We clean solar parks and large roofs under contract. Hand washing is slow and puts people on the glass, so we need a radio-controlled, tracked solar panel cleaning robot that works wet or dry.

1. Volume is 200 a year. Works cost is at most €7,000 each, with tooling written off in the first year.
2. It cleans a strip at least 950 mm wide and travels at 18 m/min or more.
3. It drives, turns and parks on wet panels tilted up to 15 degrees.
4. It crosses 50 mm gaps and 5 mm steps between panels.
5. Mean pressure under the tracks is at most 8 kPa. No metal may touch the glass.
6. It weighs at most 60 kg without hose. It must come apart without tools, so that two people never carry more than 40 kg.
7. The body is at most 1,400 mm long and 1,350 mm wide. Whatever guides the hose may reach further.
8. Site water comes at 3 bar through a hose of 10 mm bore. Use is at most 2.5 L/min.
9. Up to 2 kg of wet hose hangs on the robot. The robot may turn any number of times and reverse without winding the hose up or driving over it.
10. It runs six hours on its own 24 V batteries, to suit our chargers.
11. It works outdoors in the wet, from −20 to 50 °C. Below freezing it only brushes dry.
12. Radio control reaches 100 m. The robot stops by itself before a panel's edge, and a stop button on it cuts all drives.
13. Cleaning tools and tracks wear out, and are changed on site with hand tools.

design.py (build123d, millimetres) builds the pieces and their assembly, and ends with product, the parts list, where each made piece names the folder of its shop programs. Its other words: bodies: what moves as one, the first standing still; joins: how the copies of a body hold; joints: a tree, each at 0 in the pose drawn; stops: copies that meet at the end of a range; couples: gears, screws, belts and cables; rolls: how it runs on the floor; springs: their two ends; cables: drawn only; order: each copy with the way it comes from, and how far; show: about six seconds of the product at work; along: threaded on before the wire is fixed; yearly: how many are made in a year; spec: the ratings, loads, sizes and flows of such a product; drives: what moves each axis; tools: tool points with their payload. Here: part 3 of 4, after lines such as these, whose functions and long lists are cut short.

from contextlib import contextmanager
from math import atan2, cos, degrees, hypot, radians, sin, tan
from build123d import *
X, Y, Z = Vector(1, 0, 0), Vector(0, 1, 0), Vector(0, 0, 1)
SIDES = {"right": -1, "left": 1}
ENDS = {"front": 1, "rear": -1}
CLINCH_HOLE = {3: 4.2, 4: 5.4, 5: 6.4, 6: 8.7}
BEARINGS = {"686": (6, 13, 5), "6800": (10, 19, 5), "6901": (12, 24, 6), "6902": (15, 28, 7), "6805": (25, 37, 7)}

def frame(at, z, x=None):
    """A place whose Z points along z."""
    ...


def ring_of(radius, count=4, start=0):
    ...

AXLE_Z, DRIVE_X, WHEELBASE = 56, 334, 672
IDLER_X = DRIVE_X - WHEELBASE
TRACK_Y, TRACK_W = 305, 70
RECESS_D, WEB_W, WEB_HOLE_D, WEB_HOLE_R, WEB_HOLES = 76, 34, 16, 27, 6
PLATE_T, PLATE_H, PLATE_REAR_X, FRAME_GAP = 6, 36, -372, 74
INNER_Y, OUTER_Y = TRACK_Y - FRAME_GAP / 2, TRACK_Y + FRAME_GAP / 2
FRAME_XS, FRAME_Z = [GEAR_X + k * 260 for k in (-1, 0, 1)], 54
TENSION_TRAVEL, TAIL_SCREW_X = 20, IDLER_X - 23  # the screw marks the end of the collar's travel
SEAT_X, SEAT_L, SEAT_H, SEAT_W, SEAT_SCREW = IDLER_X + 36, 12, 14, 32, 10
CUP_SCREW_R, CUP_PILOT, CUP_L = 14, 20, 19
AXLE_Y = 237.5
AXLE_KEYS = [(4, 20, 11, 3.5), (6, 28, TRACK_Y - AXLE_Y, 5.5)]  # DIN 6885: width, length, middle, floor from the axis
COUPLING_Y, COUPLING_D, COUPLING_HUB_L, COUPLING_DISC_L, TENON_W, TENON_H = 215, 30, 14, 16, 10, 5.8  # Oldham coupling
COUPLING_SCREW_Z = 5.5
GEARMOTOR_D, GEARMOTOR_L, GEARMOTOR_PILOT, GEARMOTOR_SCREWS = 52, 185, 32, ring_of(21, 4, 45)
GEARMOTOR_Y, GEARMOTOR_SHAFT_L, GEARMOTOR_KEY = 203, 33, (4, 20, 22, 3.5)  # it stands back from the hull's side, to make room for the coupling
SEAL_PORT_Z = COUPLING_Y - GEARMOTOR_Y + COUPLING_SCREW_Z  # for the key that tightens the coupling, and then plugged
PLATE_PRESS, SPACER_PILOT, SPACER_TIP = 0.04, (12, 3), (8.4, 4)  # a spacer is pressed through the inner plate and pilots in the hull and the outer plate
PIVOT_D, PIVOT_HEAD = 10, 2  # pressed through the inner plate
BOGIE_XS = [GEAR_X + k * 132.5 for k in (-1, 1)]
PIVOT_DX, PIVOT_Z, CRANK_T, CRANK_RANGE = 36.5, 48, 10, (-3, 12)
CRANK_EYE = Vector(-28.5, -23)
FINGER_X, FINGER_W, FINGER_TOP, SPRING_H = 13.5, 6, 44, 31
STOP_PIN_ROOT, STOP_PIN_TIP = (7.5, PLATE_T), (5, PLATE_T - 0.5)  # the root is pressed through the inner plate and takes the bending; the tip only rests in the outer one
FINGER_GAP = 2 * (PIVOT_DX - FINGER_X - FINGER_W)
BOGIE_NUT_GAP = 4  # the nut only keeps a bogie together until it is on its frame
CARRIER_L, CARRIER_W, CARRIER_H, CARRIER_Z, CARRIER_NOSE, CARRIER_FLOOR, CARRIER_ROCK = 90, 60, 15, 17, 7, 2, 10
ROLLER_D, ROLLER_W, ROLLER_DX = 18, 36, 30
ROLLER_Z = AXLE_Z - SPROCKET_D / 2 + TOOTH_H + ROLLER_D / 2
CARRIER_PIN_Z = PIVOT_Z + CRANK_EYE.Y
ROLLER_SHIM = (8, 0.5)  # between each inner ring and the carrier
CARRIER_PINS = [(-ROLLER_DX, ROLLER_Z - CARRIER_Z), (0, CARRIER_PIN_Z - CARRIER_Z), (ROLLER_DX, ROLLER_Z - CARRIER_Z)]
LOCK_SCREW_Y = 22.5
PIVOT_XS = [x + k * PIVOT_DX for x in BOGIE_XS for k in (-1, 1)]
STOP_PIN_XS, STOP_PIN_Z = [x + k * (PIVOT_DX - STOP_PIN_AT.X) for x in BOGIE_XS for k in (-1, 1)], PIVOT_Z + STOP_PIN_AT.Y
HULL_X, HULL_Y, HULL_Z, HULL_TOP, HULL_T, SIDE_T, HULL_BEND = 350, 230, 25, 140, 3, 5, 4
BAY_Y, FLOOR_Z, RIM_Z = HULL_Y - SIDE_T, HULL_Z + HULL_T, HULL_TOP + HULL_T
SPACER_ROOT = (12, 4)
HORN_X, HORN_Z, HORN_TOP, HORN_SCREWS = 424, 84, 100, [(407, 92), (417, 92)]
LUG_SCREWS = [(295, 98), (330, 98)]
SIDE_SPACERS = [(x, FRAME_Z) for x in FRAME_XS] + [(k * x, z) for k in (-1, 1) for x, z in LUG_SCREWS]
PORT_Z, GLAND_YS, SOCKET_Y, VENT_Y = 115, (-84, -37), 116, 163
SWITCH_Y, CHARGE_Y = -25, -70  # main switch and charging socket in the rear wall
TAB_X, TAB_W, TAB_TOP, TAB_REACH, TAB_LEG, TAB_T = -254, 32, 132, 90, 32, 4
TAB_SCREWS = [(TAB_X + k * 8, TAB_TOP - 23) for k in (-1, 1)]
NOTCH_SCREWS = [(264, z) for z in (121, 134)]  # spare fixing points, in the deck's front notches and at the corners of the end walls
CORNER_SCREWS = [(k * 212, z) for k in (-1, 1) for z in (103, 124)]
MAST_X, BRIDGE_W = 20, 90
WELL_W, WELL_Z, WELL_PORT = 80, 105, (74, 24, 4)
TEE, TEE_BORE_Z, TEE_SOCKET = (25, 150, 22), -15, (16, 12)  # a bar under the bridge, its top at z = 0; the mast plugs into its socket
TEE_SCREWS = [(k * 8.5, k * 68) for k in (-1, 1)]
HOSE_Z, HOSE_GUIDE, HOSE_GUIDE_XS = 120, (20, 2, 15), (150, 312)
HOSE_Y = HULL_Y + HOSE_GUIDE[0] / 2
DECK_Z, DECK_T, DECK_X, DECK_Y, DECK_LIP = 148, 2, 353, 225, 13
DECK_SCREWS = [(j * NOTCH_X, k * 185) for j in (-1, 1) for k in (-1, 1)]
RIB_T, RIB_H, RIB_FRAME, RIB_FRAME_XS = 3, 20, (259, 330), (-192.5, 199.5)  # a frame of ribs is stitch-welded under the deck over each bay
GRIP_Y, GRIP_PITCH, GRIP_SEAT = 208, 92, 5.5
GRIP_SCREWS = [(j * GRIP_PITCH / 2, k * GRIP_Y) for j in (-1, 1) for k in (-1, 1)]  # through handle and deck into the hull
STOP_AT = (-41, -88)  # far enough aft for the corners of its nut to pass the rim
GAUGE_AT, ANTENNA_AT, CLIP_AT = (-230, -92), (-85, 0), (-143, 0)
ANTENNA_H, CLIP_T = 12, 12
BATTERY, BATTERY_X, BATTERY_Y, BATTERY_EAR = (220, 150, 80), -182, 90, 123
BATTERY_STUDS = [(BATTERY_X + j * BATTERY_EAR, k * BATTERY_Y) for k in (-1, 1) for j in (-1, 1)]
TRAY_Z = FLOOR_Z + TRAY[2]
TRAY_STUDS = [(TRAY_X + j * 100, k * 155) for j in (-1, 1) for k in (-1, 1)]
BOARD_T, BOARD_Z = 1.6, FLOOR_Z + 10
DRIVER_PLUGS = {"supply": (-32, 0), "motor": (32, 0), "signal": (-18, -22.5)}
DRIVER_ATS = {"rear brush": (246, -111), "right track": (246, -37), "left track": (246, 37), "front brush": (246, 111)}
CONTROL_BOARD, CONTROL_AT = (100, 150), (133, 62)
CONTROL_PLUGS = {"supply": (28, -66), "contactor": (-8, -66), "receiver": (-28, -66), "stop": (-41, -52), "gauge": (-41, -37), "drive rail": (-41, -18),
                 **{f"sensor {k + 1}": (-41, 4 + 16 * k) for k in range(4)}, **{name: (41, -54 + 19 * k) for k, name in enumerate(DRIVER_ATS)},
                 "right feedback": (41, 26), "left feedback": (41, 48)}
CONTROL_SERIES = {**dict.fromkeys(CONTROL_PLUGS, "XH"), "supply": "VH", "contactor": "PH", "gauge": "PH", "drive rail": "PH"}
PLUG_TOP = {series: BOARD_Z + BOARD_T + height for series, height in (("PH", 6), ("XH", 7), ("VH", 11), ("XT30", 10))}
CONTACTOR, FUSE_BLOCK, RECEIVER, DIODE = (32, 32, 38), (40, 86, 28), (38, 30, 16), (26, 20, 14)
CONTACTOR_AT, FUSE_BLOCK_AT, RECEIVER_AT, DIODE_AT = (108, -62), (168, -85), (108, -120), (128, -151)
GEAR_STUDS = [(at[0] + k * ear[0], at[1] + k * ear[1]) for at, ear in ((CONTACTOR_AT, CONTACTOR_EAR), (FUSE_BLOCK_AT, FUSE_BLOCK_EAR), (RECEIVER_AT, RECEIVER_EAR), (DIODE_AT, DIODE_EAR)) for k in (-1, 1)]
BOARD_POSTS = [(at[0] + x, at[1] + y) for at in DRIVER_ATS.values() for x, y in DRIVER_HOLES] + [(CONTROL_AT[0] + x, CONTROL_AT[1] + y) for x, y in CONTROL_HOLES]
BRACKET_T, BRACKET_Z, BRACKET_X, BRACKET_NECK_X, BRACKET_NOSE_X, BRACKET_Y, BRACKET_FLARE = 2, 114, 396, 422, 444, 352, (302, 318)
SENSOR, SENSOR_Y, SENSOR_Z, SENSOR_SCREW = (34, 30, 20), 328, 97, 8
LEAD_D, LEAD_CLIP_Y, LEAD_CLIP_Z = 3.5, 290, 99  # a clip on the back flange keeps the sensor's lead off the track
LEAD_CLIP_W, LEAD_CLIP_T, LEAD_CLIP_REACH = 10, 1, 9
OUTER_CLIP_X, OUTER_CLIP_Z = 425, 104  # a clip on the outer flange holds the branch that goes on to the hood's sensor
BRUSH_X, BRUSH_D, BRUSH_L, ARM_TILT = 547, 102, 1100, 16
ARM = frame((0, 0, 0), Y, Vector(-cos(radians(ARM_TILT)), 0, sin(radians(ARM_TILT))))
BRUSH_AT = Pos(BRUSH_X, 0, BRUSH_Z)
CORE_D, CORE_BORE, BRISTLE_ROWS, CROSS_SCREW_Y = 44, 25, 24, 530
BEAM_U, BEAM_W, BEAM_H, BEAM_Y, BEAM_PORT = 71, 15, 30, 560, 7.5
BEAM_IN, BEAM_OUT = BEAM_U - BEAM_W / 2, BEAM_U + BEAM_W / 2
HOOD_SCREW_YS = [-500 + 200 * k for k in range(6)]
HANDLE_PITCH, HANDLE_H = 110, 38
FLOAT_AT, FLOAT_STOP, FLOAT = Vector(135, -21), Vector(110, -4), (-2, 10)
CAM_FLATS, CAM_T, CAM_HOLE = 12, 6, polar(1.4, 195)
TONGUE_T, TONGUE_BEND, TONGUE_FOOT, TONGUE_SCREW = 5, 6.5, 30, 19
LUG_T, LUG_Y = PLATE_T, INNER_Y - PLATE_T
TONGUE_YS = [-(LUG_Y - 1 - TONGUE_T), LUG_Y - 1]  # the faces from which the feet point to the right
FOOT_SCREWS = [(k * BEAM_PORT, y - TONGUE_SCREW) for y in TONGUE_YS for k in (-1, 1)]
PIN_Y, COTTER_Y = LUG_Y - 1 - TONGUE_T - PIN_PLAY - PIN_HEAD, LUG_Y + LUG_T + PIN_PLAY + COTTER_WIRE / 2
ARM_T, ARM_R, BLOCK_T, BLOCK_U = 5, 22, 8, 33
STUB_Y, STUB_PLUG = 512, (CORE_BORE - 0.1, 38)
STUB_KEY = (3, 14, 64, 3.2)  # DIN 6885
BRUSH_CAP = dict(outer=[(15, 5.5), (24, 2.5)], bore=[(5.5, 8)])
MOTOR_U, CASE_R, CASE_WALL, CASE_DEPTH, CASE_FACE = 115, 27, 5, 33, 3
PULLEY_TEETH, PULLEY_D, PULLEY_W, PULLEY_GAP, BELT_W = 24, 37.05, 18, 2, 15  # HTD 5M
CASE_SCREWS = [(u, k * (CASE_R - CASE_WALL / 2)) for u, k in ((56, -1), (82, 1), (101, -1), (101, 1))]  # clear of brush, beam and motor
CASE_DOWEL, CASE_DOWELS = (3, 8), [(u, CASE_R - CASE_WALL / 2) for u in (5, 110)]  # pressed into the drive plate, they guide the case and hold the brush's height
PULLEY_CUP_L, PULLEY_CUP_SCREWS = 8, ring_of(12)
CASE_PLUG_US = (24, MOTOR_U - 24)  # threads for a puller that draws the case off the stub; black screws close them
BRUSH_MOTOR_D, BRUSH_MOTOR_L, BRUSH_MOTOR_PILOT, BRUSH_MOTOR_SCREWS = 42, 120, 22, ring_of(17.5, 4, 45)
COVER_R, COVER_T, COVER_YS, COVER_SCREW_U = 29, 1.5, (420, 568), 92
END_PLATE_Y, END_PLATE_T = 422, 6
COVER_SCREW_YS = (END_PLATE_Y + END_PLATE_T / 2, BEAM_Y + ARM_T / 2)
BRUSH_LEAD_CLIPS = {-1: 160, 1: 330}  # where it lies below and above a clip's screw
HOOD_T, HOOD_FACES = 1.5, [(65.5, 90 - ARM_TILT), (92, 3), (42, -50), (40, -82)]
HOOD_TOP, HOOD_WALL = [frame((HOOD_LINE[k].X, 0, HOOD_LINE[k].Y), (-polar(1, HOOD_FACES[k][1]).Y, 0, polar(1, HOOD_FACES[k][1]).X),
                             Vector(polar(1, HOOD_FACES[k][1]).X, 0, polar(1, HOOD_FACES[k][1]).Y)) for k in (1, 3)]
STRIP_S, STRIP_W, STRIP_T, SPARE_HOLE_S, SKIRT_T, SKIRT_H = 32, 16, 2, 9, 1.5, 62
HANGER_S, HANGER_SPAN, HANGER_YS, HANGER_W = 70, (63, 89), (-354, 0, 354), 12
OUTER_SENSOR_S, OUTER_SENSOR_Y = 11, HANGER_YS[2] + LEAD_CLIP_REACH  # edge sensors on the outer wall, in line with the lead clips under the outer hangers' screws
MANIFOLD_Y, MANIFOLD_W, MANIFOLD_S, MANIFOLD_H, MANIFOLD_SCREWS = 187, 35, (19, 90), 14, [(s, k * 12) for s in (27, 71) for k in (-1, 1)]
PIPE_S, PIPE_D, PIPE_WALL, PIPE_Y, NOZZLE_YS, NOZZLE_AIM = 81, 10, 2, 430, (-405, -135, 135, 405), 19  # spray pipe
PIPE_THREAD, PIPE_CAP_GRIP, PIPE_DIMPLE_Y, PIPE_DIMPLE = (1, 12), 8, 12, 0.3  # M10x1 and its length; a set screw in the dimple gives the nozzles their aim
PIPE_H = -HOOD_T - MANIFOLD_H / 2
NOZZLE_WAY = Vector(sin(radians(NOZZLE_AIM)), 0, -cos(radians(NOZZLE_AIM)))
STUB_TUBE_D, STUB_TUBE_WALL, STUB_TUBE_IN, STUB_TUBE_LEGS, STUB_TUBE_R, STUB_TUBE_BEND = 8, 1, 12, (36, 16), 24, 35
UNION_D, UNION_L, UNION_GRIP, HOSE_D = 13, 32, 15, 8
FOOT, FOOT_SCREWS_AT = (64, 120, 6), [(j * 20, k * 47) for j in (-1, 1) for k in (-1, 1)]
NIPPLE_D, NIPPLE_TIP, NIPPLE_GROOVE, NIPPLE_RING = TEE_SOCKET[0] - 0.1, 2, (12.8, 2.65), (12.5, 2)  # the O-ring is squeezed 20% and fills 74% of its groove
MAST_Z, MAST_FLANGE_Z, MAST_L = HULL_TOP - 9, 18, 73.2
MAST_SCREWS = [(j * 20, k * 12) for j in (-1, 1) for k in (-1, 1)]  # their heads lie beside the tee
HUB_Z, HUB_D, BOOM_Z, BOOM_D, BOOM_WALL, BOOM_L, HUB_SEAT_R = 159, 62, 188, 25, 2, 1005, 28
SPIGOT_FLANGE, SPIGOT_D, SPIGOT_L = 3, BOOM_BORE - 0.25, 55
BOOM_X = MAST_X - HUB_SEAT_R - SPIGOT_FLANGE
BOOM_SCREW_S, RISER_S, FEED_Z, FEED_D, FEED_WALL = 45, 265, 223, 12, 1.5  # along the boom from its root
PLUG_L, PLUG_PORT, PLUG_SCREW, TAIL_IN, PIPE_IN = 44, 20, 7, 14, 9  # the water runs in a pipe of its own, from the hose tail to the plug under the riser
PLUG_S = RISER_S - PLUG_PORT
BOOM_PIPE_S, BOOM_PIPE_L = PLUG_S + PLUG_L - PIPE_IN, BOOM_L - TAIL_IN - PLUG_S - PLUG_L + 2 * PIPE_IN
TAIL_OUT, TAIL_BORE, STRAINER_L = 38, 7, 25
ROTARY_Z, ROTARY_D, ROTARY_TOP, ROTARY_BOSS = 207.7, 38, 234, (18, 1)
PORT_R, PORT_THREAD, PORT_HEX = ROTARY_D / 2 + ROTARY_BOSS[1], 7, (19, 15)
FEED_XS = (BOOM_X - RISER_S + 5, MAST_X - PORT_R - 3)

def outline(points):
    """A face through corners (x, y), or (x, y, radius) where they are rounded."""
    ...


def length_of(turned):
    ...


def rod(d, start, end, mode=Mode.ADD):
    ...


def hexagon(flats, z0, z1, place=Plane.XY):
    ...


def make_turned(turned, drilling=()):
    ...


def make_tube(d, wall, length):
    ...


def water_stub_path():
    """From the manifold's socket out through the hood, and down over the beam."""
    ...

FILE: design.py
# ================================================================ Standard parts
def make_screw(kind, m, length):
    """cap: ISO 4762, button: ISO 7380, sunk: ISO 10642, hex: ISO 4017, set: ISO 4026."""
    r, tip = m / 2, min(0.12 * m, 0.6)
    cap, button = {3: 5.5, 4: 7, 5: 8.5, 6: 10, 8: 13, 10: 16}[m] / 2, {3: 5.7, 4: 7.6, 5: 9.5, 6: 10.5, 8: 14, 10: 17.5}[m] / 2
    head = {"cap": [(r, 0), (cap, 0), (cap, 0.9 * m), (0.9 * cap, m), (0, m)], "button": [(r, 0), (button, 0), (button, 0.08 * m), (0.9 * button, 0.22 * m), (0.4 * button, 0.55 * m), (0, 0.55 * m)],
            "sunk": [(r, -0.62 * m), (1.12 * m, 0), (0, 0)]}.get(kind, [(r, 0), (0, 0)])
    with BuildPart() as piece:
        revolve(Plane.XZ * outline([(0, -length), (r - tip, -length), (r, tip - length), *head]), Axis.Z)
        if kind == "hex":
            hexagon(FLATS[m], 0, {3: 2, 4: 2.8, 5: 3.5, 8: 5.3}[m])
        else:
            key = {"cap": {3: 2.5, 4: 3, 5: 4, 6: 5, 10: 8}, "set": {3: 1.5, 4: 2, 5: 2.5, 6: 3}}.get(kind, {3: 2, 4: 2.5, 5: 3, 6: 4})[m]
            extrude(Plane.XY.offset(head[-1][1]) * outline([tuple(p)[:2] for p in ring_of(key / 3 ** 0.5, 6)]), amount=-0.4 * m, mode=Mode.SUBTRACT)
    return piece.part


FLATS = {3: 5.5, 4: 7, 5: 8, 6: 10, 8: 13, 12: 18, 16: 24, 20: 30}


def make_nut(m, height, insert=0):
    with BuildPart() as piece:
        hexagon(FLATS[m], 0, height)
        if insert:
            rod(0.94 * FLATS[m], (0, 0, height), (0, 0, height + insert))
        rod(m, (0, 0, 0), (0, 0, height + insert), Mode.SUBTRACT)
    return piece.part


def make_bush(steps, bore, z=0):
    """Washers, clinch nuts, standoffs, studs and glands."""
    with BuildPart() as piece:
        for d, length in steps:
            rod(d, (0, 0, z), (0, 0, z + length))
            z += length
        if bore:
            rod(bore, (0, 0, z), (0, 0, z - sum(length for _, length in steps)), Mode.SUBTRACT)
    return piece.part


def make_clinch_nut(m):
    return make_bush([(CLINCH_HOLE[m], 0.9), {4: (7.9, 2), 5: (8.7, 2), 6: (11, 4)}[m]], m, -0.9)


def make_pin(d, length, chamfer=0.6):
    return make_turned(dict(outer=[(d, length)], chamfer=chamfer))


def make_o_ring(bore, cord):
    with BuildPart() as piece:
        Torus((bore + cord) / 2, cord / 2)
    return piece.part


def make_gland():
    with BuildPart() as piece:
        add(make_bush([(12, 13.5), (16.7, 11.5), (14, 5)], 0, -8))
        hexagon(15, 0, 3.5)
        rod(6.5, (0, 0, -8), (0, 0, 22), Mode.SUBTRACT)
    return piece.part


def make_ring(bearing, outer):
    bore, outside, width = BEARINGS[bearing]
    race = bore + 0.32 * (outside - bore)
    return make_tube(outside, (outside - race) / 2 - 0.05, width) if outer else make_tube(race, (race - bore) / 2, width)


# ================================================================ Where each copy goes, in the order of assembly
COPIES, JOINS, JOINTS, STOPS, COUPLES, SPRINGS, DRIVES, BODIES, ORDER = {}, [], [], [], [], [], [], {"hull": []}, []
OPEN_STEPS = [ORDER]
UPRIGHT = Rot(90, 0, 0)  # stands a flat piece up, its thickness toward -Y


def numbers(vector):
    return [round(v, 4) + 0 for v in Vector(vector)]


def up(place):
    return Plane(place).z_dir


def copy(piece, body, place):
    COPIES.setdefault(piece, []).append(place)
    name = f"{piece}-{len(COPIES[piece])}"
    BODIES.setdefault(body, []).append(name)
    return name


def step(names, way=None, travel=60, **more):
    OPEN_STEPS[-1].append({"put": names, **({"from": numbers(way), "travel": travel} if way is not None else {}), **more})


def put(piece, body, place, way=None, travel=60, join=None, **more):
    """One copy, which comes from way. join: (how, the copies that it is joined to)."""
    name = copy(piece, body, place)
    step([name], way, travel, **more)
    JOINS.extend([name, other, join[0]] for other in (join or [None])[1:])
    return name


def put_all(piece, body, places, sense=1, travel=60, join=None):
    """Like copies, such as screws, that all come along their own axis."""
    names = [copy(piece, body, place) for place in places]
    step(names, up(places[0]) * sense, travel)
    JOINS.extend([name, other, join[0]] for name in names for other in (join or [None])[1:])
    return names

@contextmanager
def group(name, way=None, travel=100, **more):
    """What is put inside is built aside, and then goes in as one."""
    OPEN_STEPS.append([])
    yield
    steps = OPEN_STEPS.pop()
    OPEN_STEPS[-1].append({"group": name, "steps": steps})
    step(["@" + name], way, travel, **more)


def bearing(size, place, sense, inner_body, outer_body, shaft=None, seat=None, how="press"):
    """Both rings at once; they are joined to the shaft and the seat that are named."""
    inner, outer = copy(f"Bearing {size} inner ring", inner_body, place), copy(f"Bearing {size} outer ring", outer_body, place)
    step([inner, outer], up(place) * sense, 40)
    JOINS.extend([ring, mate, how] for ring, mate in ((inner, shaft), (outer, seat)) if mate)
    return inner, outer


def hinge(name, on, at, axis, **more):
    JOINTS.append({"name": name, "type": "hinge", "on": on, "moves": name, "at": numbers(at), "axis": numbers(axis), **more})


def upright(s, y, t):
    """A flat piece on side s, from y to y + t out from the middle."""
    return Pos(0, s * y + t * (s > 0), 0) * UPRIGHT


def build_hull():
    """Welded tight and then coated. Panel fittings come with their gaskets, and thread lock seals the threads that pass the wall."""
    floor = put("Hull floor", "hull", Pos())
    put_all("Stud M5x15", "hull", [Pos(x, y, HULL_Z) for x, y in BATTERY_STUDS + TRAY_STUDS], -1, join=("press", floor))
    for e in ENDS.values():
        put_all("Clinch nut M4", "hull", [frame((e * (HULL_X - HULL_T), y, z), -e * X) for y, z in CORNER_SCREWS], join=("press", floor))
    sides = []
    for side, s in SIDES.items():
        with group(f"{side} hull side", s * Y):
            sides.append(put("Hull side", "hull", upright(s, BAY_Y, SIDE_T), join=("weld", floor)))
            put_all("Hull spacer", "hull", [frame((x, s * (HULL_Y - SPACER_ROOT[1]), z), s * Y) for x, z in SIDE_SPACERS], join=("weld", sides[-1]))
            for x in HOSE_GUIDE_XS:
                put("Hose guide", "hull", frame((s * x - HOSE_GUIDE[2] / 2, s * HOSE_Y, HOSE_Z), X), s * Y, join=("weld", sides[-1]))
    walls = [put("Bulkhead", "hull", frame((x, 0, (FLOOR_Z + HULL_TOP) / 2), X), Z, 130, ("weld", floor, *sides)) for x in (MAST_X - WELL_W / 2 - HULL_T, MAST_X + WELL_W / 2)]
    put("Well floor", "hull", Pos(MAST_X, 0, WELL_Z - HULL_T), Z, join=("weld", *walls, *sides))
    with group("rim", Z):
        rim = put("Hull rim", "hull", Pos(0, 0, HULL_TOP))
        put_all("Standoff M5x6", "hull", [Pos(x, y, HULL_TOP) for x, y in DECK_SCREWS + GRIP_SCREWS], -1, join=("press", rim))
        put_all("Clinch nut M6", "hull", [frame((MAST_X + x, y, HULL_TOP), -Z) for x, y in FOOT_SCREWS_AT], join=("press", rim))
    JOINS.extend([rim, other, "weld"] for other in (floor, *sides, *walls))
    for s in SIDES.values():
        put_all("Button screw M4x6, thread lock", "hull", [frame((x, s * HULL_Y, z), s * Y) for x, z in NOTCH_SCREWS])
    for e in ENDS.values():
        put_all("Button screw M4x8, thread lock", "hull", [frame((e * HULL_X, y, z), e * X) for y, z in CORNER_SCREWS])
        for piece, ys, nut in (("Cable gland", GLAND_YS, 12), ("Brush socket", [SOCKET_Y], 16), ("Vent plug", [VENT_Y], 16)):
            put_all(piece, "hull", [frame((e * HULL_X, e * y, PORT_Z), e * X) for y in ys])
            put_all(f"Thin nut M{nut}", "hull", [frame((e * (HULL_X - HULL_T), e * y, PORT_Z), -e * X) for y in ys], travel=25)
    for piece, y, nut in (("Main switch", SWITCH_Y, 16), ("Charging socket", CHARGE_Y, 20)):
        put_all(piece, "hull", [frame((-HULL_X, y, PORT_Z), -X)])
        put_all(f"Thin nut M{nut}", "hull", [frame((HULL_T - HULL_X, y, PORT_Z), X)], travel=35)
    return rim, sides


def coupling_hub(body, place, key):
    """Its set screw bears on the key."""
    put_all("Coupling hub", body, [place], travel=40)
    put_all("Set screw M4x6, thread lock", body, [place * frame((key[3] + key[0] + 6, 0, COUPLING_SCREW_Z), X)], travel=30)


def build_track_drive(side, s, wall):
    """The gearmotor goes down through the front bay, and its seal housing into the hull's side, with flange sealant on its face."""
    on_axle, body = lambda y: frame((DRIVE_X, s * y, AXLE_Z), s * Y, Z), f"{side} track"
    _, _, middle, floor = GEARMOTOR_KEY
    with group(f"{side} gearmotor", path=[[0, -s * 16, 0], [-15, 0, 0], [0, 0, 12], [-135, 0, 0], [0, -s * 45, 0], [0, 0, 150]]):
        case, shaft = copy("Track gearmotor", "hull", on_axle(GEARMOTOR_Y)), copy("Track gearmotor shaft", body, on_axle(GEARMOTOR_Y))
        step([case, shaft])
        with group(f"{side} shaft seal", s * Y):
            housing = put("Seal housing", "hull", on_axle(GEARMOTOR_Y))
            put("Shaft seal", "hull", on_axle(GEARMOTOR_Y + 4), s * Y, join=("press", housing))
        put("Key 4x4x20", body, on_axle(GEARMOTOR_Y) * frame((floor, 0, middle), X, Z), path=[[0, 0, 4], [0, s * 40, 0]])
        coupling_hub(body, on_axle(COUPLING_Y), GEARMOTOR_KEY)
        put_all("Set screw M5x8, thread lock", "hull", [on_axle(GEARMOTOR_Y) * frame((GEARMOTOR_D / 2 - 0.5, 0, SEAL_PORT_Z), X)], travel=20)
    JOINS.append([housing, wall, "glue"])
    put_all("Cap screw M4x35, sealing head", "hull", [on_axle(HULL_Y) * Pos(p) for p in GEARMOTOR_SCREWS])
    DRIVES.append({"joint": body, "by": [case, shaft], "rated": 10, "peak": 20, "speed": 420, "brake": True})


def build_crank(name, k, pivot, s):
    """The rear (k = -1) or front (1) crank of a bogie, with its carrier and rollers."""
    out, crank, carrier = s * Y, f"{name} crank", f"{name} carrier"
    tray = Pos(pivot.X - k * CRANK_EYE.X, pivot.Y, CARRIER_Z) * Rot(0, 0, 90 - 90 * s)
    pins = [tray * frame((px, 26 - 55.5, pz), Y) for px, pz in CARRIER_PINS]
    frame_copy = put("Roller carrier", carrier, tray)
    for n, pin in enumerate(pins[::2], 1):
        roller, hub = f"{name} roller {n}", pin * Pos(0, 0, 29.5 - ROLLER_W / 2)
        with group(roller, Z, 40):
            shell = put("Road roller", roller, hub)
            bearing("686", hub, -1, carrier, roller, seat=shell)
            put_all("Roller spacer", carrier, [hub * Pos(0, 0, 5)])
            bearing("686", hub * Pos(0, 0, ROLLER_W - 5), 1, carrier, roller, seat=shell)
            for z, sense in ((-ROLLER_SHIM[1], -1), (ROLLER_W, 1)):  # grease holds them until the dowel is in
                put_all("Shim 6x8", carrier, [hub * Pos(0, 0, z)], sense, 10)
        put("Dowel 6x55", carrier, pin, -out, 70)
        hinge(roller, carrier, pin.position + out * 29.5, Y)
    put_all("Set screw M3x6, thread lock", carrier, [tray * Pos(j * ROLLER_DX, LOCK_SCREW_Y, ROLLER_Z - CARRIER_Z + 3 + 6) for j in (-1, 1)])
    lever = put("Bogie crank", crank, Pos(pivot) * Rot(0, 0, 90 + 90 * k) * UPRIGHT * Pos(0, 0, -CRANK_T / 2), Z)
    put("Dowel 6x55", carrier, pins[1], -out, 70)
    put_all("Set screw M3x4, thread lock", carrier, [tray * Pos(0, LOCK_SCREW_Y, CARRIER_H)])
    for j in (-1, 1):
        put_all("Crank bush", crank, [frame(pivot + Y * (0.2 * j), j * Y)], join=("press", lever))
    hinge(crank, "hull", pivot, -k * Y, range=list(CRANK_RANGE))
    hinge(carrier, crank, (pivot.X - k * CRANK_EYE.X, pivot.Y, CARRIER_PIN_Z), Y, range=[-CARRIER_ROCK, CARRIER_ROCK], holds_by="load")
    STOPS.extend({"joint": carrier, "at": j * CARRIER_ROCK, "between": [frame_copy, lever]} for j in (-1, 1))
    return lever


def build_bogie(name, s, x, stop_pins):
    """Slides on to its two pivot shafts and its two stop pins as one."""
    front, rear, half = f"{name} front crank", f"{name} rear crank", FINGER_GAP / 2
    on_bolt = lambda dx, way=-1: frame((x + dx, s * TRACK_Y, PIVOT_Z + SPRING_H), way * X)
    with group(name, s * Y, 90):
        with group(front):
            front_copy = build_crank(f"{name} front", 1, Vector(x + PIVOT_DX, s * TRACK_Y, PIVOT_Z), s)
        put_all("Hex bolt M4x60, thread lock", front, [on_bolt(half + FINGER_W, 1)], travel=70)
        put_all("Nut M4", front, [on_bolt(half)], travel=70)
        put_all("Washer M4", front, [on_bolt(half - 3.2)], travel=70)
        put_all("Bump sleeve", front, [on_bolt(half - 4)], travel=70)
        spring, = put_all("Bogie spring", front, [on_bolt(half - 4)], travel=70)
        with group(rear, -X):
            rear_copy = build_crank(f"{name} rear", -1, Vector(x - PIVOT_DX, s * TRACK_Y, PIVOT_Z), s)
        put_all("Lock nut M4", front, [on_bolt(-half - FINGER_W - BOGIE_NUT_GAP)], travel=11)
    SPRINGS.append({"copy": spring, "from": [front, numbers(on_bolt(half - 4).position)], "to": [rear, numbers(on_bolt(-half).position)]})
    STOPS.extend({"joint": joint, "at": at, "between": [lever, pin]} for joint, lever, pin in zip((rear, front), (rear_copy, front_copy), stop_pins) for at in CRANK_RANGE)


def build_track(side, s):
    """Built on its inner plate. Then its spacers enter their seats on the hull, and the coupling closes."""
    out, drive, idler = s * Y, f"{side} track", f"{side} idler"
    at = lambda x, y, z=AXLE_Z, way=1: frame((x, s * y, z), way * out)
    faces = {-1: INNER_Y - PLATE_T, 1: OUTER_Y + PLATE_T}

    def cup(way):
        """Bearing cup on the inner (-1) or outer (1) plate."""
        place = at(DRIVE_X, TRACK_Y + way * (FRAME_GAP / 2 + 4), way=-way)
        seat = put("Bearing cup", "hull", place, -way * out)
        put_all("Button screw M3x12, thread lock", "hull", [at(DRIVE_X, faces[way], way=way) * Pos(p) for p in ring_of(CUP_SCREW_R)])
        return bearing("6902", place * Pos(0, 0, 4 + CUP_L - 7), 1, drive, "hull", seat=seat)[0]

    def tensioner(way):
        face = faces[way]
        put_all("Button screw M4x6, thread lock", "hull", [at(TAIL_SCREW_X, face, way=way)])
        put_all("Tension collar", "hull", [at(IDLER_X, face, way=way)])
        put_all("Hex bolt M8x35", "hull", [at(IDLER_X, face + way * 12, way=way)])
        on_jack = lambda x, sense=1: frame((x, s * (face + way * SEAT_H / 2), AXLE_Z), sense * X, Z)
        with group(f"{side} jack {way}", way * out):
            put("Jack seat", "hull", at(SEAT_X, face, way=way))
            put_all("Hex bolt M5x40", "hull", [on_jack(IDLER_X + 9 + 40)])
            put_all("Nut M5", "hull", [on_jack(SEAT_X - SEAT_L / 2, -1)])
        put_all("Cap screw M4x20", "hull", [at(SEAT_X, face + way * SEAT_H, AXLE_Z + k * SEAT_SCREW, way) for k in (-1, 1)])

    with group(f"{side} track unit", out, 150):
        plate = put("Inner plate", "hull", upright(s, faces[-1], PLATE_T))
        put_all("Pivot shaft", "hull", [at(x, faces[-1] - PIVOT_HEAD, PIVOT_Z) for x in PIVOT_XS], -1, 100, ("press", plate))
        stop_pins = put_all("Stop pin", "hull", [at(x, INNER_Y - STOP_PIN_ROOT[1], STOP_PIN_Z) for x in STOP_PIN_XS], join=("press", plate))
        put_all("Frame spacer", "hull", [at(x, faces[-1] - SPACER_PILOT[1], FRAME_Z) for x in FRAME_XS], join=("press", plate))
        inner_ring = cup(-1)
        put("Drive axle", drive, at(DRIVE_X, AXLE_Y), out, 100, ("press", inner_ring))
        for (_, _, middle, floor), key in zip(AXLE_KEYS, ("Key 4x4x20", "Key 6x6x28")):
            put(key, drive, at(DRIVE_X, AXLE_Y) * frame((floor, 0, middle), X, Z), X, 30)
        coupling_hub(drive, at(DRIVE_X, COUPLING_Y + 2 * COUPLING_HUB_L + COUPLING_DISC_L, way=-1), AXLE_KEYS[0])
        put_all("Coupling disc", drive, [at(DRIVE_X, COUPLING_Y + COUPLING_HUB_L + COUPLING_DISC_L / 2, way=-1)])
        sprocket = put("Drive sprocket", drive, at(DRIVE_X, TRACK_Y - TRACK_W / 2), out, 100)
        put_all("Set screw M6x12, thread lock", drive, [frame((DRIVE_X + 11.5 + 12, s * TRACK_Y, AXLE_Z), X)])
        with group(idler, out):
            wheel = put("Idler sprocket", idler, at(IDLER_X, TRACK_Y - TRACK_W / 2))
            ring, _ = bearing("6902", at(IDLER_X, TRACK_Y - WEB_W / 2), -1, "hull", idler, seat=wheel)
            spindle = put("Idler axle", "hull", at(IDLER_X, INNER_Y), out, 100, ("press", ring))
            bearing("6902", at(IDLER_X, TRACK_Y + WEB_W / 2 - 7), 1, "hull", idler, spindle, wheel)
            for way in (-1, 1):
                put_all("Idler sleeve", "hull", [at(IDLER_X, TRACK_Y + way * WEB_W / 2, way=way)])
        tensioner(-1)
        for end, x, pins in zip(("rear", "front"), BOGIE_XS, (stop_pins[:2], stop_pins[2:])):
            build_bogie(f"{side} {end} bogie", s, x, pins)
        belt = put("Track", "hull", Pos(DRIVE_X - WHEELBASE / 2, s * TRACK_Y, AXLE_Z) * UPRIGHT, in_place="wound")  # endless, and slipped on from the open side
        with group(f"{side} outer plate", out):
            put("Side plate", "hull", upright(s, OUTER_Y, PLATE_T))
            cup(1)
        put_all("Button screw M6x16, thread lock", "hull", [at(x, faces[1], PIVOT_Z) for x in PIVOT_XS])
        tensioner(1)
    put_all("Washer M6", "hull", [at(x, faces[1], FRAME_Z) for x in FRAME_XS], travel=20)
    put_all("Cap screw M6x110, thread lock", "hull", [at(x, faces[1] + 1.6, FRAME_Z) for x in FRAME_XS], travel=130)
    hinge(drive, "hull", (DRIVE_X, s * TRACK_Y, AXLE_Z), Y)
    hinge(idler, "hull", (IDLER_X, s * TRACK_Y, AXLE_Z), Y)
    COUPLES.append({"follows": idler, "drive": drive, "between": [wheel, sprocket], "belt": belt})


def build_corner(e, s):
    """Brush lug and edge sensor at end e; s is the side as that end's brush unit sees it."""
    turn = Rot(0, 0, 90 - 90 * e)
    at = lambda x, y, z, way=1: turn * frame((x, s * y, z), way * s * Y)
    on_clip = lambda x, way=-1: turn * frame((x, s * LEAD_CLIP_Y, LEAD_CLIP_Z), way * X, way * Y)
    with group(f"corner {e} {s}", Z, 120):
        lug = put("Brush lug A" if s > 0 else "Brush lug B", "hull", turn * upright(s, LUG_Y, LUG_T))
        with group(f"sensor bracket {e} {s}", Z, 60):
            bracket = put("Left sensor bracket" if s > 0 else "Right sensor bracket", "hull", turn * Pos(0, 0, BRACKET_Z), join=("weld", lug))
            put_all("Clinch nut M4", "hull", [on_clip(BRACKET_X + BRACKET_T, 1)], join=("press", bracket))
            put_all("Clinch nut M4", "hull", [at(OUTER_CLIP_X, BRACKET_Y - BRACKET_T, OUTER_CLIP_Z, -1)], travel=20, join=("press", bracket))
        put("Edge sensor", "hull", turn * Pos(BRACKET_X + BRACKET_T, s * SENSOR_Y, SENSOR_Z), -Z)
        put_all("Button screw M3x8", "hull", [turn * frame((BRACKET_X, s * SENSOR_Y + k * SENSOR_SCREW, SENSOR_Z), -X) for k in (-1, 1)])
        put_all("Lead clip", "hull", [on_clip(BRACKET_X)])
        put_all("Button screw M4x8, thread lock", "hull", [on_clip(BRACKET_X - 2 * LEAD_CLIP_T)])
        put_all("Lead clip", "hull", [turn * frame((OUTER_CLIP_X, s * BRACKET_Y, OUTER_CLIP_Z), s * Y, -s * X)])
        put_all("Button screw M4x8, thread lock", "hull", [at(OUTER_CLIP_X, BRACKET_Y + 2 * LEAD_CLIP_T, OUTER_CLIP_Z)])
    put_all("Countersunk screw M6x25, thread lock", "hull", [at(x, INNER_Y, z) for x, z in LUG_SCREWS])
    put_all("Button screw M4x8, thread lock", "hull", [at(x, BAY_Y - BRACKET_T, z, -1) for x, z in HORN_SCREWS])
    return lug


def build_electrics():
    """The tray comes out as one on four nuts; each pack on two."""
    with group("electrics", Z, 150):
        tray = put("Board tray", "hull", Pos(0, 0, FLOOR_Z))
        put_all("Standoff M3x10", "hull", [Pos(x, y, FLOOR_Z) for x, y in BOARD_POSTS], -1, join=("press", tray))
        put_all("Stud M4x12", "hull", [Pos(x, y, FLOOR_Z) for x, y in GEAR_STUDS], -1, join=("press", tray))
        put_all("Motor driver board", "hull", [Pos(x, y, BOARD_Z) for x, y in DRIVER_ATS.values()])
        put_all("Control board", "hull", [Pos(*CONTROL_AT, BOARD_Z)])
        put_all("Cap screw M3x6", "hull", [Pos(x, y, BOARD_Z + BOARD_T) for x, y in BOARD_POSTS])
        for piece, at in (("Contactor", CONTACTOR_AT), ("Fuse block", FUSE_BLOCK_AT), ("Radio receiver", RECEIVER_AT), ("Charging diode", DIODE_AT)):
            put_all(piece, "hull", [Pos(*at, TRAY_Z)])
        put_all("Lock nut M4", "hull", [Pos(x, y, TRAY_Z + 3) for x, y in GEAR_STUDS])
    put_all("Lock nut M5", "hull", [Pos(x, y, TRAY_Z) for x, y in TRAY_STUDS])
    put_all("Battery", "hull", [Pos(BATTERY_X, s * BATTERY_Y, FLOOR_Z) for s in SIDES.values()], travel=150)
    put_all("Lock nut M5", "hull", [Pos(x, y, FLOOR_Z + 3) for x, y in BATTERY_STUDS])


def build_deck(rim):
    put("Guard tab", "hull", Pos(TAB_X, -HULL_Y, TAB_TOP), -Y, 100)
    for s, t, screw in ((-1, TAB_T, "Button screw M4x10, thread lock"), (1, 0, "Button screw M4x6, thread lock")):  # on the left they only close the holes
        put_all(screw, "hull", [frame((x, s * (HULL_Y + t), z), s * Y) for x, z in TAB_SCREWS])
    put("Deck gasket", "hull", Pos(0, 0, RIM_Z), Z, join=("glue", rim))
    under = lambda x, y: frame((x, y, DECK_Z - DECK_T), -Z)
    rib_z, (length, width) = DECK_Z - DECK_T - RIB_H / 2, RIB_FRAME
    with group("deck", Z):  # its three leads are plugged in while it lies beside the hull
        deck = put("Deck", "hull", Pos(0, 0, DECK_Z))
        for x in RIB_FRAME_XS:
            ribs = [put("Cross rib", "hull", frame((x + (k * length - RIB_T) / 2, 0, rib_z), X), -Z, join=("weld", deck)) for k in (-1, 1)]
            for k in (-1, 1):
                put("Long rib", "hull", Pos(x, (k * width + RIB_T) / 2, rib_z) * UPRIGHT, -Z, join=("weld", deck, *ribs))
        put("Antenna clip", "hull", Pos(*CLIP_AT, DECK_Z) * frame((-CLIP_T / 2, 0, 0), X), Z)
        put_all("Button screw M3x8, sealing head", "hull", [under(*CLIP_AT)])
        for piece, at, nut in (("Stop button", STOP_AT, 16), ("Battery gauge", GAUGE_AT, 12), ("Antenna", ANTENNA_AT, 12)):
            put_all(piece, "hull", [Pos(*at, DECK_Z)])
            put_all(f"Thin nut M{nut}", "hull", [under(*at) * Rot(0, 0, 30)])
    put_all("Button screw M5x8, sealing head", "hull", [Pos(x, y, DECK_Z) for x, y in DECK_SCREWS])
    put_all("Deck handle", "hull", [Pos(0, s * GRIP_Y, DECK_Z) * Rot(0, 0, 90 - 90 * s) for s in SIDES.values()])
    put_all("Cap screw M5x14, sealing head", "hull", [Pos(x, y, DECK_Z + GRIP_SEAT) for x, y in GRIP_SCREWS])


def on_mast(z):
    return Pos(MAST_X, 0, z)


def build_tee():
    """It slides in through a port of the well, and stays in the hull. Its hoses are plugged in through the hand holes."""
    with group("tee", path=[[0, 0, WELL_Z + 1 + TEE[2] - HULL_TOP], [0, -HULL_Y - TEE[1], 0]]):
        put("Water tee", "hull", on_mast(HULL_TOP))
        for s in SIDES.values():
            put_all("Hose connector", "hull", [frame((MAST_X, s * TEE[1] / 2, HULL_TOP + TEE_BORE_Z), s * Y)], travel=20)
    put_all("Button screw M4x10, thread lock", "hull", [Pos(MAST_X + x, y, RIM_Z) for x, y in TEE_SCREWS])


def build_boom():
    """Foot, mast, hub and boom are one unit, built on the bench. With the foot's four screws out it lifts through the deck's window,
    for transport or to free the deck, and the mast's nipple leaves the tee: no thread of the water line is opened.
    Pipe threads go in with a sealant that locks them, the joint's stem at 15 N m, and the feed pipe sits in two push-in collets."""
    on_boom = lambda s: frame((BOOM_X - s, 0, BOOM_Z), -X, Z)
    from_below = lambda s: frame((BOOM_X - s, 0, BOOM_Z - BOOM_D / 2), -Z)
    with group("swivel", Z):
        put("Mast foot", "hull", on_mast(RIM_Z))
        put("Mast", "hull", on_mast(MAST_Z), Z)
        put_all("Cap screw M5x14, thread lock", "hull", [frame((MAST_X + x, y, RIM_Z), -Z) for x, y in MAST_SCREWS])
        put("Mast O-ring", "hull", on_mast(MAST_Z + NIPPLE_TIP + NIPPLE_GROOVE[1] / 2), -Z, 15)
        with group("hub", Z):
            hub = put("Swivel hub", "boom", on_mast(HUB_Z))
            bearing("6805", on_mast(HUB_Z + 1), -1, "hull", "boom", seat=hub)
            put_all("Hub sleeve", "hull", [on_mast(HUB_Z + 8)])
            bearing("6805", on_mast(HUB_Z + 38), 1, "hull", "boom", seat=hub)
            put_all("Boom spigot", "boom", [on_boom(-SPIGOT_FLANGE)])
            put_all("Cap screw M10x70, thread lock", "boom", [on_boom(SPIGOT_L)], travel=90)
        put("Hub cap", "hull", on_mast(MAST_Z + MAST_L), Z)
        with group("rotary joint", Z, 40):
            step([copy("Rotary joint stem", "hull", on_mast(ROTARY_Z)), copy("Rotary joint body", "boom", on_mast(ROTARY_Z))])
            put_all("Feed connector", "boom", [frame((MAST_X - PORT_R, 0, FEED_Z), -X)], travel=20)
        with group("boom", -X):
            put("Boom tube", "boom", on_boom(0))
            with group("boom pipe", -X, BOOM_L - PLUG_S + 20):
                put("Boom plug", "boom", on_boom(PLUG_S))
                put_all("Boom pipe", "boom", [on_boom(BOOM_PIPE_S)])
            put_all("Button screw M4x8, thread lock", "boom", [from_below(PLUG_S + PLUG_SCREW)])
            put("Riser elbow", "boom", Pos(BOOM_X - RISER_S, 0, BOOM_Z + 4.5), Z)
            put("Feed pipe", "boom", frame((FEED_XS[0], 0, FEED_Z), X), X)
            tail = put("Hose tail", "boom", on_boom(BOOM_L - TAIL_IN), -X)
            put_all("Inlet strainer", "boom", [on_boom(BOOM_L + TAIL_OUT)], join=("press", tail))
        put_all("Button screw M4x6, thread lock", "boom", [from_below(BOOM_SCREW_S)])
    put_all("Button screw M6x16, locking patch", "hull", [Pos(MAST_X + x, y, RIM_Z + FOOT[2]) for x, y in FOOT_SCREWS_AT])
    hinge("boom", "hull", (MAST_X, 0, BOOM_Z), Z)
    return tail, on_boom(BOOM_L + TAIL_OUT).position


STUB_CORNER, STUB_TIP = [(HOOD_TOP * Pos(MANIFOLD_S[0] + STUB_TUBE_IN, MANIFOLD_Y, PIPE_H) * Pos(p)).position for p in water_stub_path()[1:]]
STUB_WAY = (STUB_TIP - STUB_CORNER).normalized()
UNION_AT = frame(STUB_TIP - STUB_WAY * UNION_GRIP, STUB_WAY)


def build_hood(end, unit):
    body, top, wall, arm = f"{end} float", unit * HOOD_TOP, unit * HOOD_WALL, unit * ARM
    along, skirt = up(arm), SKIRT_T * (end == "rear")
    with group(f"{end} hood", -Plane(arm).x_dir):
        hood = put("Hood", body, unit)
        for k in (-1, 1):
            put("Hood end cap", body, unit * upright(k, BRUSH_L / 2 - HOOD_T, HOOD_T), k * along, join=("weld", hood))
        put_all("Clinch nut M5", body, [arm * frame((BEAM_IN - HOOD_T, v, y), -X) for v, y in [(0, y) for y in HOOD_SCREW_YS] + FOOT_SCREWS], travel=20, join=("press", hood))
        put_all("Clinch nut M4", body, [wall * frame((STRIP_S, y, -HOOD_T), -Z) for y in HOOD_SCREW_YS], travel=20, join=("press", hood))
        with group(f"{end} spray pipe", -up(top), 120):
            on_pipe = lambda y: top * Pos(0, y, PIPE_H)
            pipe = put("Spray pipe", body, on_pipe(0) * Pos(PIPE_S, 0, 0))
            for y in sorted([*HANGER_YS, MANIFOLD_Y], key=abs):
                way, travel = along * (-1 if y < 0 else 1), PIPE_Y - abs(y) + 30
                if y == MANIFOLD_Y:
                    manifold = put("Spray manifold", body, on_pipe(y), way, travel, ("glue", pipe))
                    put_all("Set screw M3x4, thread lock", body, [on_pipe(y) * frame((PIPE_S + PIPE_D / 2 - PIPE_DIMPLE + 4, PIPE_DIMPLE_Y, 0), X)], travel=20)
                else:
                    put("Pipe hanger", body, on_pipe(y), way, travel)
            # Nozzles and caps go in with sealing tape, and come out for cleaning and draining
            put_all("Fan nozzle", body, [on_pipe(y) * frame((PIPE_S, 0, 0), NOZZLE_WAY, Y.cross(NOZZLE_WAY)) for y in NOZZLE_YS], travel=20)
            for k in (-1, 1):
                put_all("Pipe cap", body, [top * frame((PIPE_S, k * (PIPE_Y - PIPE_CAP_GRIP), PIPE_H), k * Y)], travel=20)
        put_all("Lead clip", body, [top * Pos(HANGER_S, k * HANGER_YS[2], 0) * Rot(0, 0, 90 - 90 * k) for k in (-1, 1)])
        put_all("Button screw M4x12", body, [top * Pos(HANGER_S, y, 2 * LEAD_CLIP_T * (y != 0)) for y in HANGER_YS] + [top * Pos(s, MANIFOLD_Y + y, 0) for s, y in MANIFOLD_SCREWS])
        stub = put("Water stub", body, on_pipe(MANIFOLD_Y) * Pos(MANIFOLD_S[0] + STUB_TUBE_IN, 0, 0), -Plane(top).x_dir, join=("glue", manifold))
        if skirt:
            put_all("Skirt", body, [wall * Pos(STRIP_S, 0, 0)])
        put_all("Clamp strip", body, [wall * Pos(STRIP_S, 0, skirt)])
        put_all("Button screw M4x8, thread lock", body, [wall * Pos(STRIP_S, y, skirt + STRIP_T) for y in HOOD_SCREW_YS])
        for k in (-1, 1):
            put("Outer edge sensor", body, wall * frame((OUTER_SENSOR_S, k * OUTER_SENSOR_Y, 0), -X, Z), up(wall))
            put_all("Button screw M3x8", body, [wall * frame((OUTER_SENSOR_S, k * OUTER_SENSOR_Y + j * SENSOR_SCREW, -HOOD_T), -Z) for j in (-1, 1)], travel=20)
    put_all("Hose union", body, [unit * UNION_AT], join=("press", stub))  # a push-in collet

def build_brush_unit(end, e, lugs):
    unit = Rot(0, 0, 90 - 90 * e) * BRUSH_AT
    arm, body, brush, motor = unit * ARM, f"{end} float", f"{end} brush", f"{end} brush motor"
    u_way, v_way, along = Plane(arm).x_dir, Plane(arm).y_dir, up(arm)
    at = lambda u, v, y, way=Z: arm * frame((u, v, y), way)
    case_y = BEAM_Y + ARM_T
    stop = FLOAT_STOP - FLOAT_AT
    with group(f"{end} brush unit", up(arm * frame((0, 0, 0), stop, Z)), 150):  # along the notches of the lugs
        put("Brush beam", body, arm)
        put("Wiper" if end == "front" else "Splash lip", body, arm, along, 2 * BEAM_Y + 20)
        build_hood(end, unit)
        put_all("Button screw M5x20, thread lock", body, [at(BEAM_OUT, 0, y, X) for y in HOOD_SCREW_YS])
        for y in TONGUE_YS:
            put("Brush tongue", body, at(0, 0, y), u_way)
        put_all("Cap screw M5x25", body, [at(BEAM_OUT + TONGUE_T, v, y, X) for v, y in FOOT_SCREWS])
        stops = []
        for k in (-1, 1):
            cam = arm * Pos(FLOAT_STOP + Z * (k * (LUG_Y - 1) - CAM_T * (k < 0))) * Rot(0, 0, degrees(atan2(stop.Y, stop.X))) * Pos(-CAM_HOLE)
            stops.append(put("Stop cam", body, cam, k * along, 20))
            put_all("Button screw M5x12, locking patch", body, [at(FLOAT_STOP.X, FLOAT_STOP.Y, k * (LUG_Y - 1 + CAM_T), k * Z)], travel=20)
        put("Brush handle", body, at(BEAM_OUT, 0, 0) * UPRIGHT, u_way)
        put_all("Cap screw M5x20", body, [at(BEAM_OUT + 7, 0, k * HANDLE_PITCH / 2, X) for k in (-1, 1)])

        with group(f"{end} drive plate", along):
            plate = put("Drive plate", body, at(0, 0, BEAM_Y))
            put_all("Dowel 3x8", body, [at(u, v, BEAM_Y) for u, v in CASE_DOWELS], travel=20, join=("press", plate))
        put_all("Countersunk screw M5x20, thread lock", body, [at(BEAM_U, k * BEAM_PORT, case_y) for k in (-1, 1)])
        stator, shaft = copy("Brush gearmotor", body, at(MOTOR_U, 0, BEAM_Y)), copy("Brush gearmotor shaft", motor, at(MOTOR_U, 0, BEAM_Y))
        step([stator, shaft], -along)
        put_all("Countersunk screw M4x12, thread lock", body, [at(MOTOR_U + p.X, p.Y, case_y) for p in BRUSH_MOTOR_SCREWS])
        put("Drive stub", brush, at(0, 0, STUB_Y) * Rot(0, 0, -90), -along)
        put("Key 3x3x14", brush, at(0, 0, STUB_Y) * Rot(0, 0, -90) * frame((STUB_KEY[3], 0, STUB_KEY[2]), X, Z), -v_way, 20)
        pulleys = []
        with group(f"{end} belt drive", along):
            for turning, place in ((brush, at(0, 0, case_y + PULLEY_GAP) * Rot(0, 0, -90)), (motor, at(MOTOR_U, 0, case_y + PULLEY_GAP))):
                pulleys.append(put("Brush pulley", turning, place, along if pulleys else None))
                put_all("Set screw M4x8, thread lock", turning, [place * frame((STUB_KEY[3] + STUB_KEY[0] + 8, 0, PULLEY_W / 2), X)], travel=20)
            belt = put("Brush belt", body, at(MOTOR_U / 2, 0, case_y + PULLEY_GAP + PULLEY_W / 2), in_place="wound")  # endless, and laid round the loose pulleys
        with group(f"{end} belt case", along):
            put("Belt case", body, at(0, 0, case_y))
            for u in (MOTOR_U, 0):  # at the motor the cup only closes the case: the gearhead bears its own shaft
                place = at(u, 0, case_y + CASE_DEPTH - CASE_FACE - PULLEY_CUP_L)
                cup = put("Pulley cup", body, place, -along)
                put_all("Countersunk screw M3x10, thread lock", body, [at(u + p.X, p.Y, case_y + CASE_DEPTH) for p in PULLEY_CUP_SCREWS])
            bearing("6800", place, -1, brush, body, seat=cup, how="glue")
            put_all("Button screw M4x6, locking patch", body, [at(u, 0, case_y + CASE_DEPTH) for u in CASE_PLUG_US])
        for u, v in CASE_SCREWS:
            way_in = [numbers(along * -20), numbers(v_way * (4 * v))]
            put("Washer M3", body, at(u, v, BEAM_Y, -Z), path=way_in)
            put("Cap screw M3x12, locking patch", body, at(u, v, BEAM_Y - 0.5, -Z), path=way_in)
        with group(f"{end} motor end plate", u_way):
            put("Motor end plate", body, at(0, 0, END_PLATE_Y))
            put_all("Cable gland", body, [at(MOTOR_U, 0, END_PLATE_Y, -Z)])
        put_all("Cap screw M4x25", body, [at(BEAM_IN, 0, COVER_SCREW_YS[0], -X)], travel=30)
        put("Motor cover", body, arm, u_way, 100)
        for k in (-1, 1):
            put_all("Button screw M3x6", body, [at(COVER_SCREW_U, k * (COVER_R + COVER_T), y, k * Y) for y in COVER_SCREW_YS], travel=15)
        put_all("Brush lead clip", body, [arm * frame((BEAM_OUT, 0, y), X, -k * Z) for k, y in BRUSH_LEAD_CLIPS.items()])
        put_all("Button screw M4x8, thread lock", body, [at(BEAM_OUT + 2 * LEAD_CLIP_T, 0, y, X) for y in BRUSH_LEAD_CLIPS.values()])

        with group(f"{end} roller brush", -along, BRUSH_L + 50):
            put("Roller brush", brush, arm * Rot(0, 0, -90))
            put("Idle stub", brush, at(0, 0, -STUB_Y, -Z) * Rot(0, 0, 90), -along)
            put_all("Cap screw M6x30, thread lock", brush, [at(0, -20, -CROSS_SCREW_Y, -Y)], travel=70)
        put_all("Cap screw M6x30, thread lock", brush, [at(0, -20, CROSS_SCREW_Y, -Y)], travel=70)
        with group(f"{end} bearing arm", -along):
            seat = put("Bearing block", body, at(0, 0, -BEAM_Y))
            bearing("6901", at(0, 0, -BEAM_Y), -1, brush, body, seat=seat)
            put("Bearing arm", body, at(0, 0, -case_y), -along)
            put_all("Countersunk screw M5x12, thread lock", body, [at(BLOCK_U, k * BEAM_PORT, -case_y, -Z) for k in (-1, 1)])
        put_all("Countersunk screw M5x20, thread lock", body, [at(BEAM_U, k * BEAM_PORT, -case_y, -Z) for k in (-1, 1)])
        put_all("Brush cap", brush, [at(0, 0, -BEAM_Y, -Z)])
        put_all("Countersunk screw M5x20, thread lock", brush, [at(0, 0, -BEAM_Y - length_of(BRUSH_CAP), -Z)])
    for k in (-1, 1):
        on_pin = lambda y: frame(at(FLOAT_AT.X, FLOAT_AT.Y, k * y).position, k * along, e * X)
        pin, = put_all("Release pin", "hull", [on_pin(PIN_Y)], -1)
        put("Spring cotter", "hull", on_pin(COTTER_Y) * Rot(90 - 90 * k, 0, 0), e * X, 25, ("snap", pin))
    hinge(body, "hull", (arm * Pos(FLOAT_AT)).position, -along, range=list(FLOAT), holds_by="load")
    hinge(brush, body, arm.position, along)
    hinge(motor, body, at(MOTOR_U, 0, 0).position, along)
    STOPS.extend({"joint": body, "at": turn, "between": [stops[0], lugs[0]]} for turn in FLOAT)
    COUPLES.append({"follows": motor, "drive": brush, "between": pulleys[::-1], "belt": belt})
    DRIVES.append({"joint": brush, "by": [stator, shaft], "rated": 2.2, "peak": 4.5, "speed": 2100})


RIM, WALLS = build_hull()
build_tee()
for (side, s), wall in zip(SIDES.items(), WALLS):
    build_track_drive(side, s, wall)
LUGS = {end: [build_corner(e, s) for s in (-1, 1)] for end, e in ENDS.items()}
for side, s in SIDES.items():
    build_track(side, s)
build_electrics()
build_deck(RIM)
HOSE_TAIL_COPY, HOSE_TIP = build_boom()
for end, e in ENDS.items():
    build_brush_unit(end, e, LUGS[end])


# ================================================================ Cables and hoses
# Rails
#   24 V pack rail, 2 x 26 Ah in parallel, 40 A main fuse: two battery leads (2 x 4 mm2) to the fuse block.
#   24 V drive rail, through the 50 A contactor and four 15 A fuses: a 2 x 1.5 mm2 lead to each driver board (MOSFET bridge, 11 A peak).
#     Pre-charge and sense, 0.9 A at most, through a 1 A fuse on that rail in the fuse block: a 2 x 0.33 mm2 lead to the control board,
#     which charges the rail through 34 ohms before it closes the contactor, and reads it to find a welded contact.
#     The control board holds each bridge to 11 A and stops a jammed motor, so a fuse blows only on a fault.
#   24 V control rail, 3 A fuse, through the main switch: the control board and the gauge.
#   Charging, 10 A at 29.4 V: a 2 x 1.5 mm2 lead from the inlet through the blocking diode and a fifth 15 A fuse to the pack rail. The inlet is dead without its charger.
#   24 V stop rail, 1 A: the control rail through the stop button; it feeds the contactor's coil, the pre-charge and both brakes, and without it a gate holds all four bridges off.
#   5 V, 1 A, from the control board's converter: controller, receiver, eight edge sensors, two encoders.
# Loads
#   Each track motor: its driver board's motor lead; its brake and encoder: the feedback lead to the control board.
#   Each brush motor: its driver board, a lead to the socket in the hull's end, and a plugged lead in two clips on the beam.
#   Each driver board: a signal lead (two PWM lines, enable, current sense) to the control board.
#   The inner and outer edge sensor of each corner: one lead (5 V, 0 V, two signals) through a gland to an input of the control board.
#     It forks behind the sensor bracket, and the branch to the hood has a keyed plug before the hood. Fork and plug aren't drawn.
#   Stop button, contactor coil, gauge lamp, receiver: a lead each.
# Plugs on the control board
#   24 V: supply VH 2, stop button XH 2, contactor coil PH 2, gauge PH 3, drive rail PH 4.
#   5 V and signals: receiver XH 3, edge sensors XH 4, driver boards XH 5, encoder with brake XH 6.
CABLES = []


def cable(d, corners, finish="black rubber", body=None, first_moving=0):
    """A run through corners, bent at 3.6 diameters. From the corner first_moving on it lies on body."""
    corners, through = [Vector(c) for c in corners], []
    for k, at in enumerate(corners):
        before, after = (at - corners[k - 1]) if k else None, (corners[k + 1] - at) if k < len(corners) - 1 else None
        if before is None or after is None:
            points = [(at, (before or after).normalized())]
        elif before.get_angle(after) < 1e-3:
            continue
        else:
            a, b, radius = before.normalized(), after.normalized(), 3.6 * d
            half = radians(a.get_angle(b)) / 2
            middle = [(at + (b - a).normalized() * (radius / cos(half) - radius), (a + b).normalized())] * (half > 0.4)
            points = [(at - a * radius * tan(half), a), *middle, (at + b * radius * tan(half), b)]
        through += [[body if body and k >= first_moving else "hull", [round(v, 2) for v in p], numbers(way)] for p, way in points]
    CABLES.append({"d": d, "finish": finish, "through": through})


def arch(start, end, z, *vias):
    """Up from one plug, along at the height z, and down into another."""
    return [start, (*start[:2], z), *[(*via, z) for via in vias], (*end[:2], z), end]


def control_plug(name):
    return CONTROL_AT[0] + CONTROL_PLUGS[name][0], CONTROL_AT[1] + CONTROL_PLUGS[name][1], PLUG_TOP[CONTROL_SERIES[name]]


def driver_plug(driver, name):
    return DRIVER_ATS[driver][0] + DRIVER_PLUGS[name][0], DRIVER_ATS[driver][1] + DRIVER_PLUGS[name][1], PLUG_TOP["XH" if name == "signal" else "XT30"]


def terminal(at, size, dx, dy):
    return at[0] + dx, at[1] + dy, TRAY_Z + size[2]


def wire_supply():
    fuse = lambda dx, dy: terminal(FUSE_BLOCK_AT, FUSE_BLOCK, dx, dy)
    contactor = lambda dx, dy: terminal(CONTACTOR_AT, CONTACTOR, dx, dy)
    diode = lambda dx: terminal(DIODE_AT, DIODE, dx, 0)
    x, z = BATTERY_X + BATTERY[0] / 2 - 8, FLOOR_Z + BATTERY[2] + 6
    for s, end, vias in ((-1, fuse(-12, -33), []), (1, fuse(-12, -20), [(FUSE_BLOCK_AT[0] - 12, 140, 104)])):
        cable(6, [(x, s * BATTERY_Y, z), (x + 22, s * BATTERY_Y, z), (-52, s * 140, 88), (75, s * 140, 88), (112, s * 140, 104), *vias, (*end[:2], 104), end], "red rubber")
    for k in (-1, 1):
        cable(4, arch(fuse(-12, 6 + 8 * k), contactor(0, 8 * k), 88), "red rubber")
    for name, at, z in zip(DRIVER_ATS, ((2, -36), (12, -22), (12, 4), (12, 22)), (80, 80, 88, 96)):
        cable(5, arch(fuse(*at), driver_plug(name, "supply"), z), "red rubber")
    cable(4, arch(fuse(-7, 36), control_plug("supply"), 76), "red rubber")
    for d, inside, y, down, low, lane, on in ((4, 26, SWITCH_Y, -235, 62, -30, [(72, -30, 62), (72, -30, 114), (*fuse(2, 14)[:2], 114), fuse(2, 14)]),
                                              (5, 16, CHARGE_Y, -165, 71, -38, [(78, -38, 71), (78, DIODE_AT[1], 71), (*diode(-8)[:2], 71), diode(-8)])):
        cable(d, [(inside - HULL_X, y, PORT_Z), (-305, y, PORT_Z), (down - 40, -5, PORT_Z), (down, -5, low), (-62, -5, low), (-32, lane, low), *on], "red rubber")
    cable(5, arch(diode(8), fuse(2, -8), 116), "red rubber")
    cable(4, arch(control_plug("contactor"), contactor(-11, 0), 96))
    cable(3, arch(fuse(10, 36), control_plug("drive rail"), 70), "red rubber")


def wire_motors():
    for name, z, vias in zip(DRIVER_ATS, (62, 66, 62, 66), ([(198, -30), (198, -133)], [(228, -16)], [], [])):
        cable(3, arch(control_plug(name), driver_plug(name, "signal"), z, *vias), "grey rubber")
    tail = GEARMOTOR_Y - GEARMOTOR_L
    for side, s in SIDES.items():
        cable(5, arch(driver_plug(f"{side} track", "motor"), (DRIVE_X, s * (tail + 32), AXLE_Z + 24), 106))
        cable(4, arch(control_plug(f"{side} feedback"), (DRIVE_X, s * (tail + 8), AXLE_Z + 22), 107 + 3 * s, (255, 15 + 8 * s)), "grey rubber")
    inside, start = HULL_X - 14, driver_plug("front brush", "motor")
    cable(5, [start, (*start[:2], PORT_Z), (inside - 20, SOCKET_Y, PORT_Z), (inside, SOCKET_Y, PORT_Z)])
    start = driver_plug("rear brush", "motor")
    cable(5, [start, (*start[:2], 88), (230, -180, 88), (-240, -180, 88), (-310, -180, PORT_Z), (-310, -SOCKET_Y, PORT_Z), (-inside, -SOCKET_Y, PORT_Z)])


def wire_deck():
    """Each lead lies in a loop in the rear bay, long enough for the deck to stand on its edge beside the hull."""
    level = lambda z, *places: [(x, y, z) for x, y in places]
    end = control_plug("stop")
    cable(4, [(*STOP_AT, DECK_Z - 32), *level(46, STOP_AT, (STOP_AT[0], -205), (-270, -205)), *level(79, (-270, -205), (-50, -205), (-50, -22), (end[0] - 16, -22), end[:2]), end])
    end = control_plug("gauge")
    cable(3, [(*GAUGE_AT, DECK_Z - 12), *level(113, GAUGE_AT, (-280, -110), (-280, -150), (-120, -150), (-120, -122), (-205, -122), (-205, -60), (-100, -14), (-64, -14)), *level(90, (-36, -14), (70, -14), end[:2]), end])
    end = terminal(RECEIVER_AT, RECEIVER, -10, 6)
    cable(2.5, [(*ANTENNA_AT, DECK_Z - 12), *level(121, ANTENNA_AT, (-135, 70), (-135, 150), (-280, 150), (-280, 120), (-160, 120), (-160, -44), (-64, -44)), *level(88, (-40, -44), (74, -44), (74, -100), end[:2]), end])
    cable(4, arch(terminal(RECEIVER_AT, RECEIVER, -16, 12), control_plug("receiver"), 74, (85, -70), (85, -30)), "grey rubber")
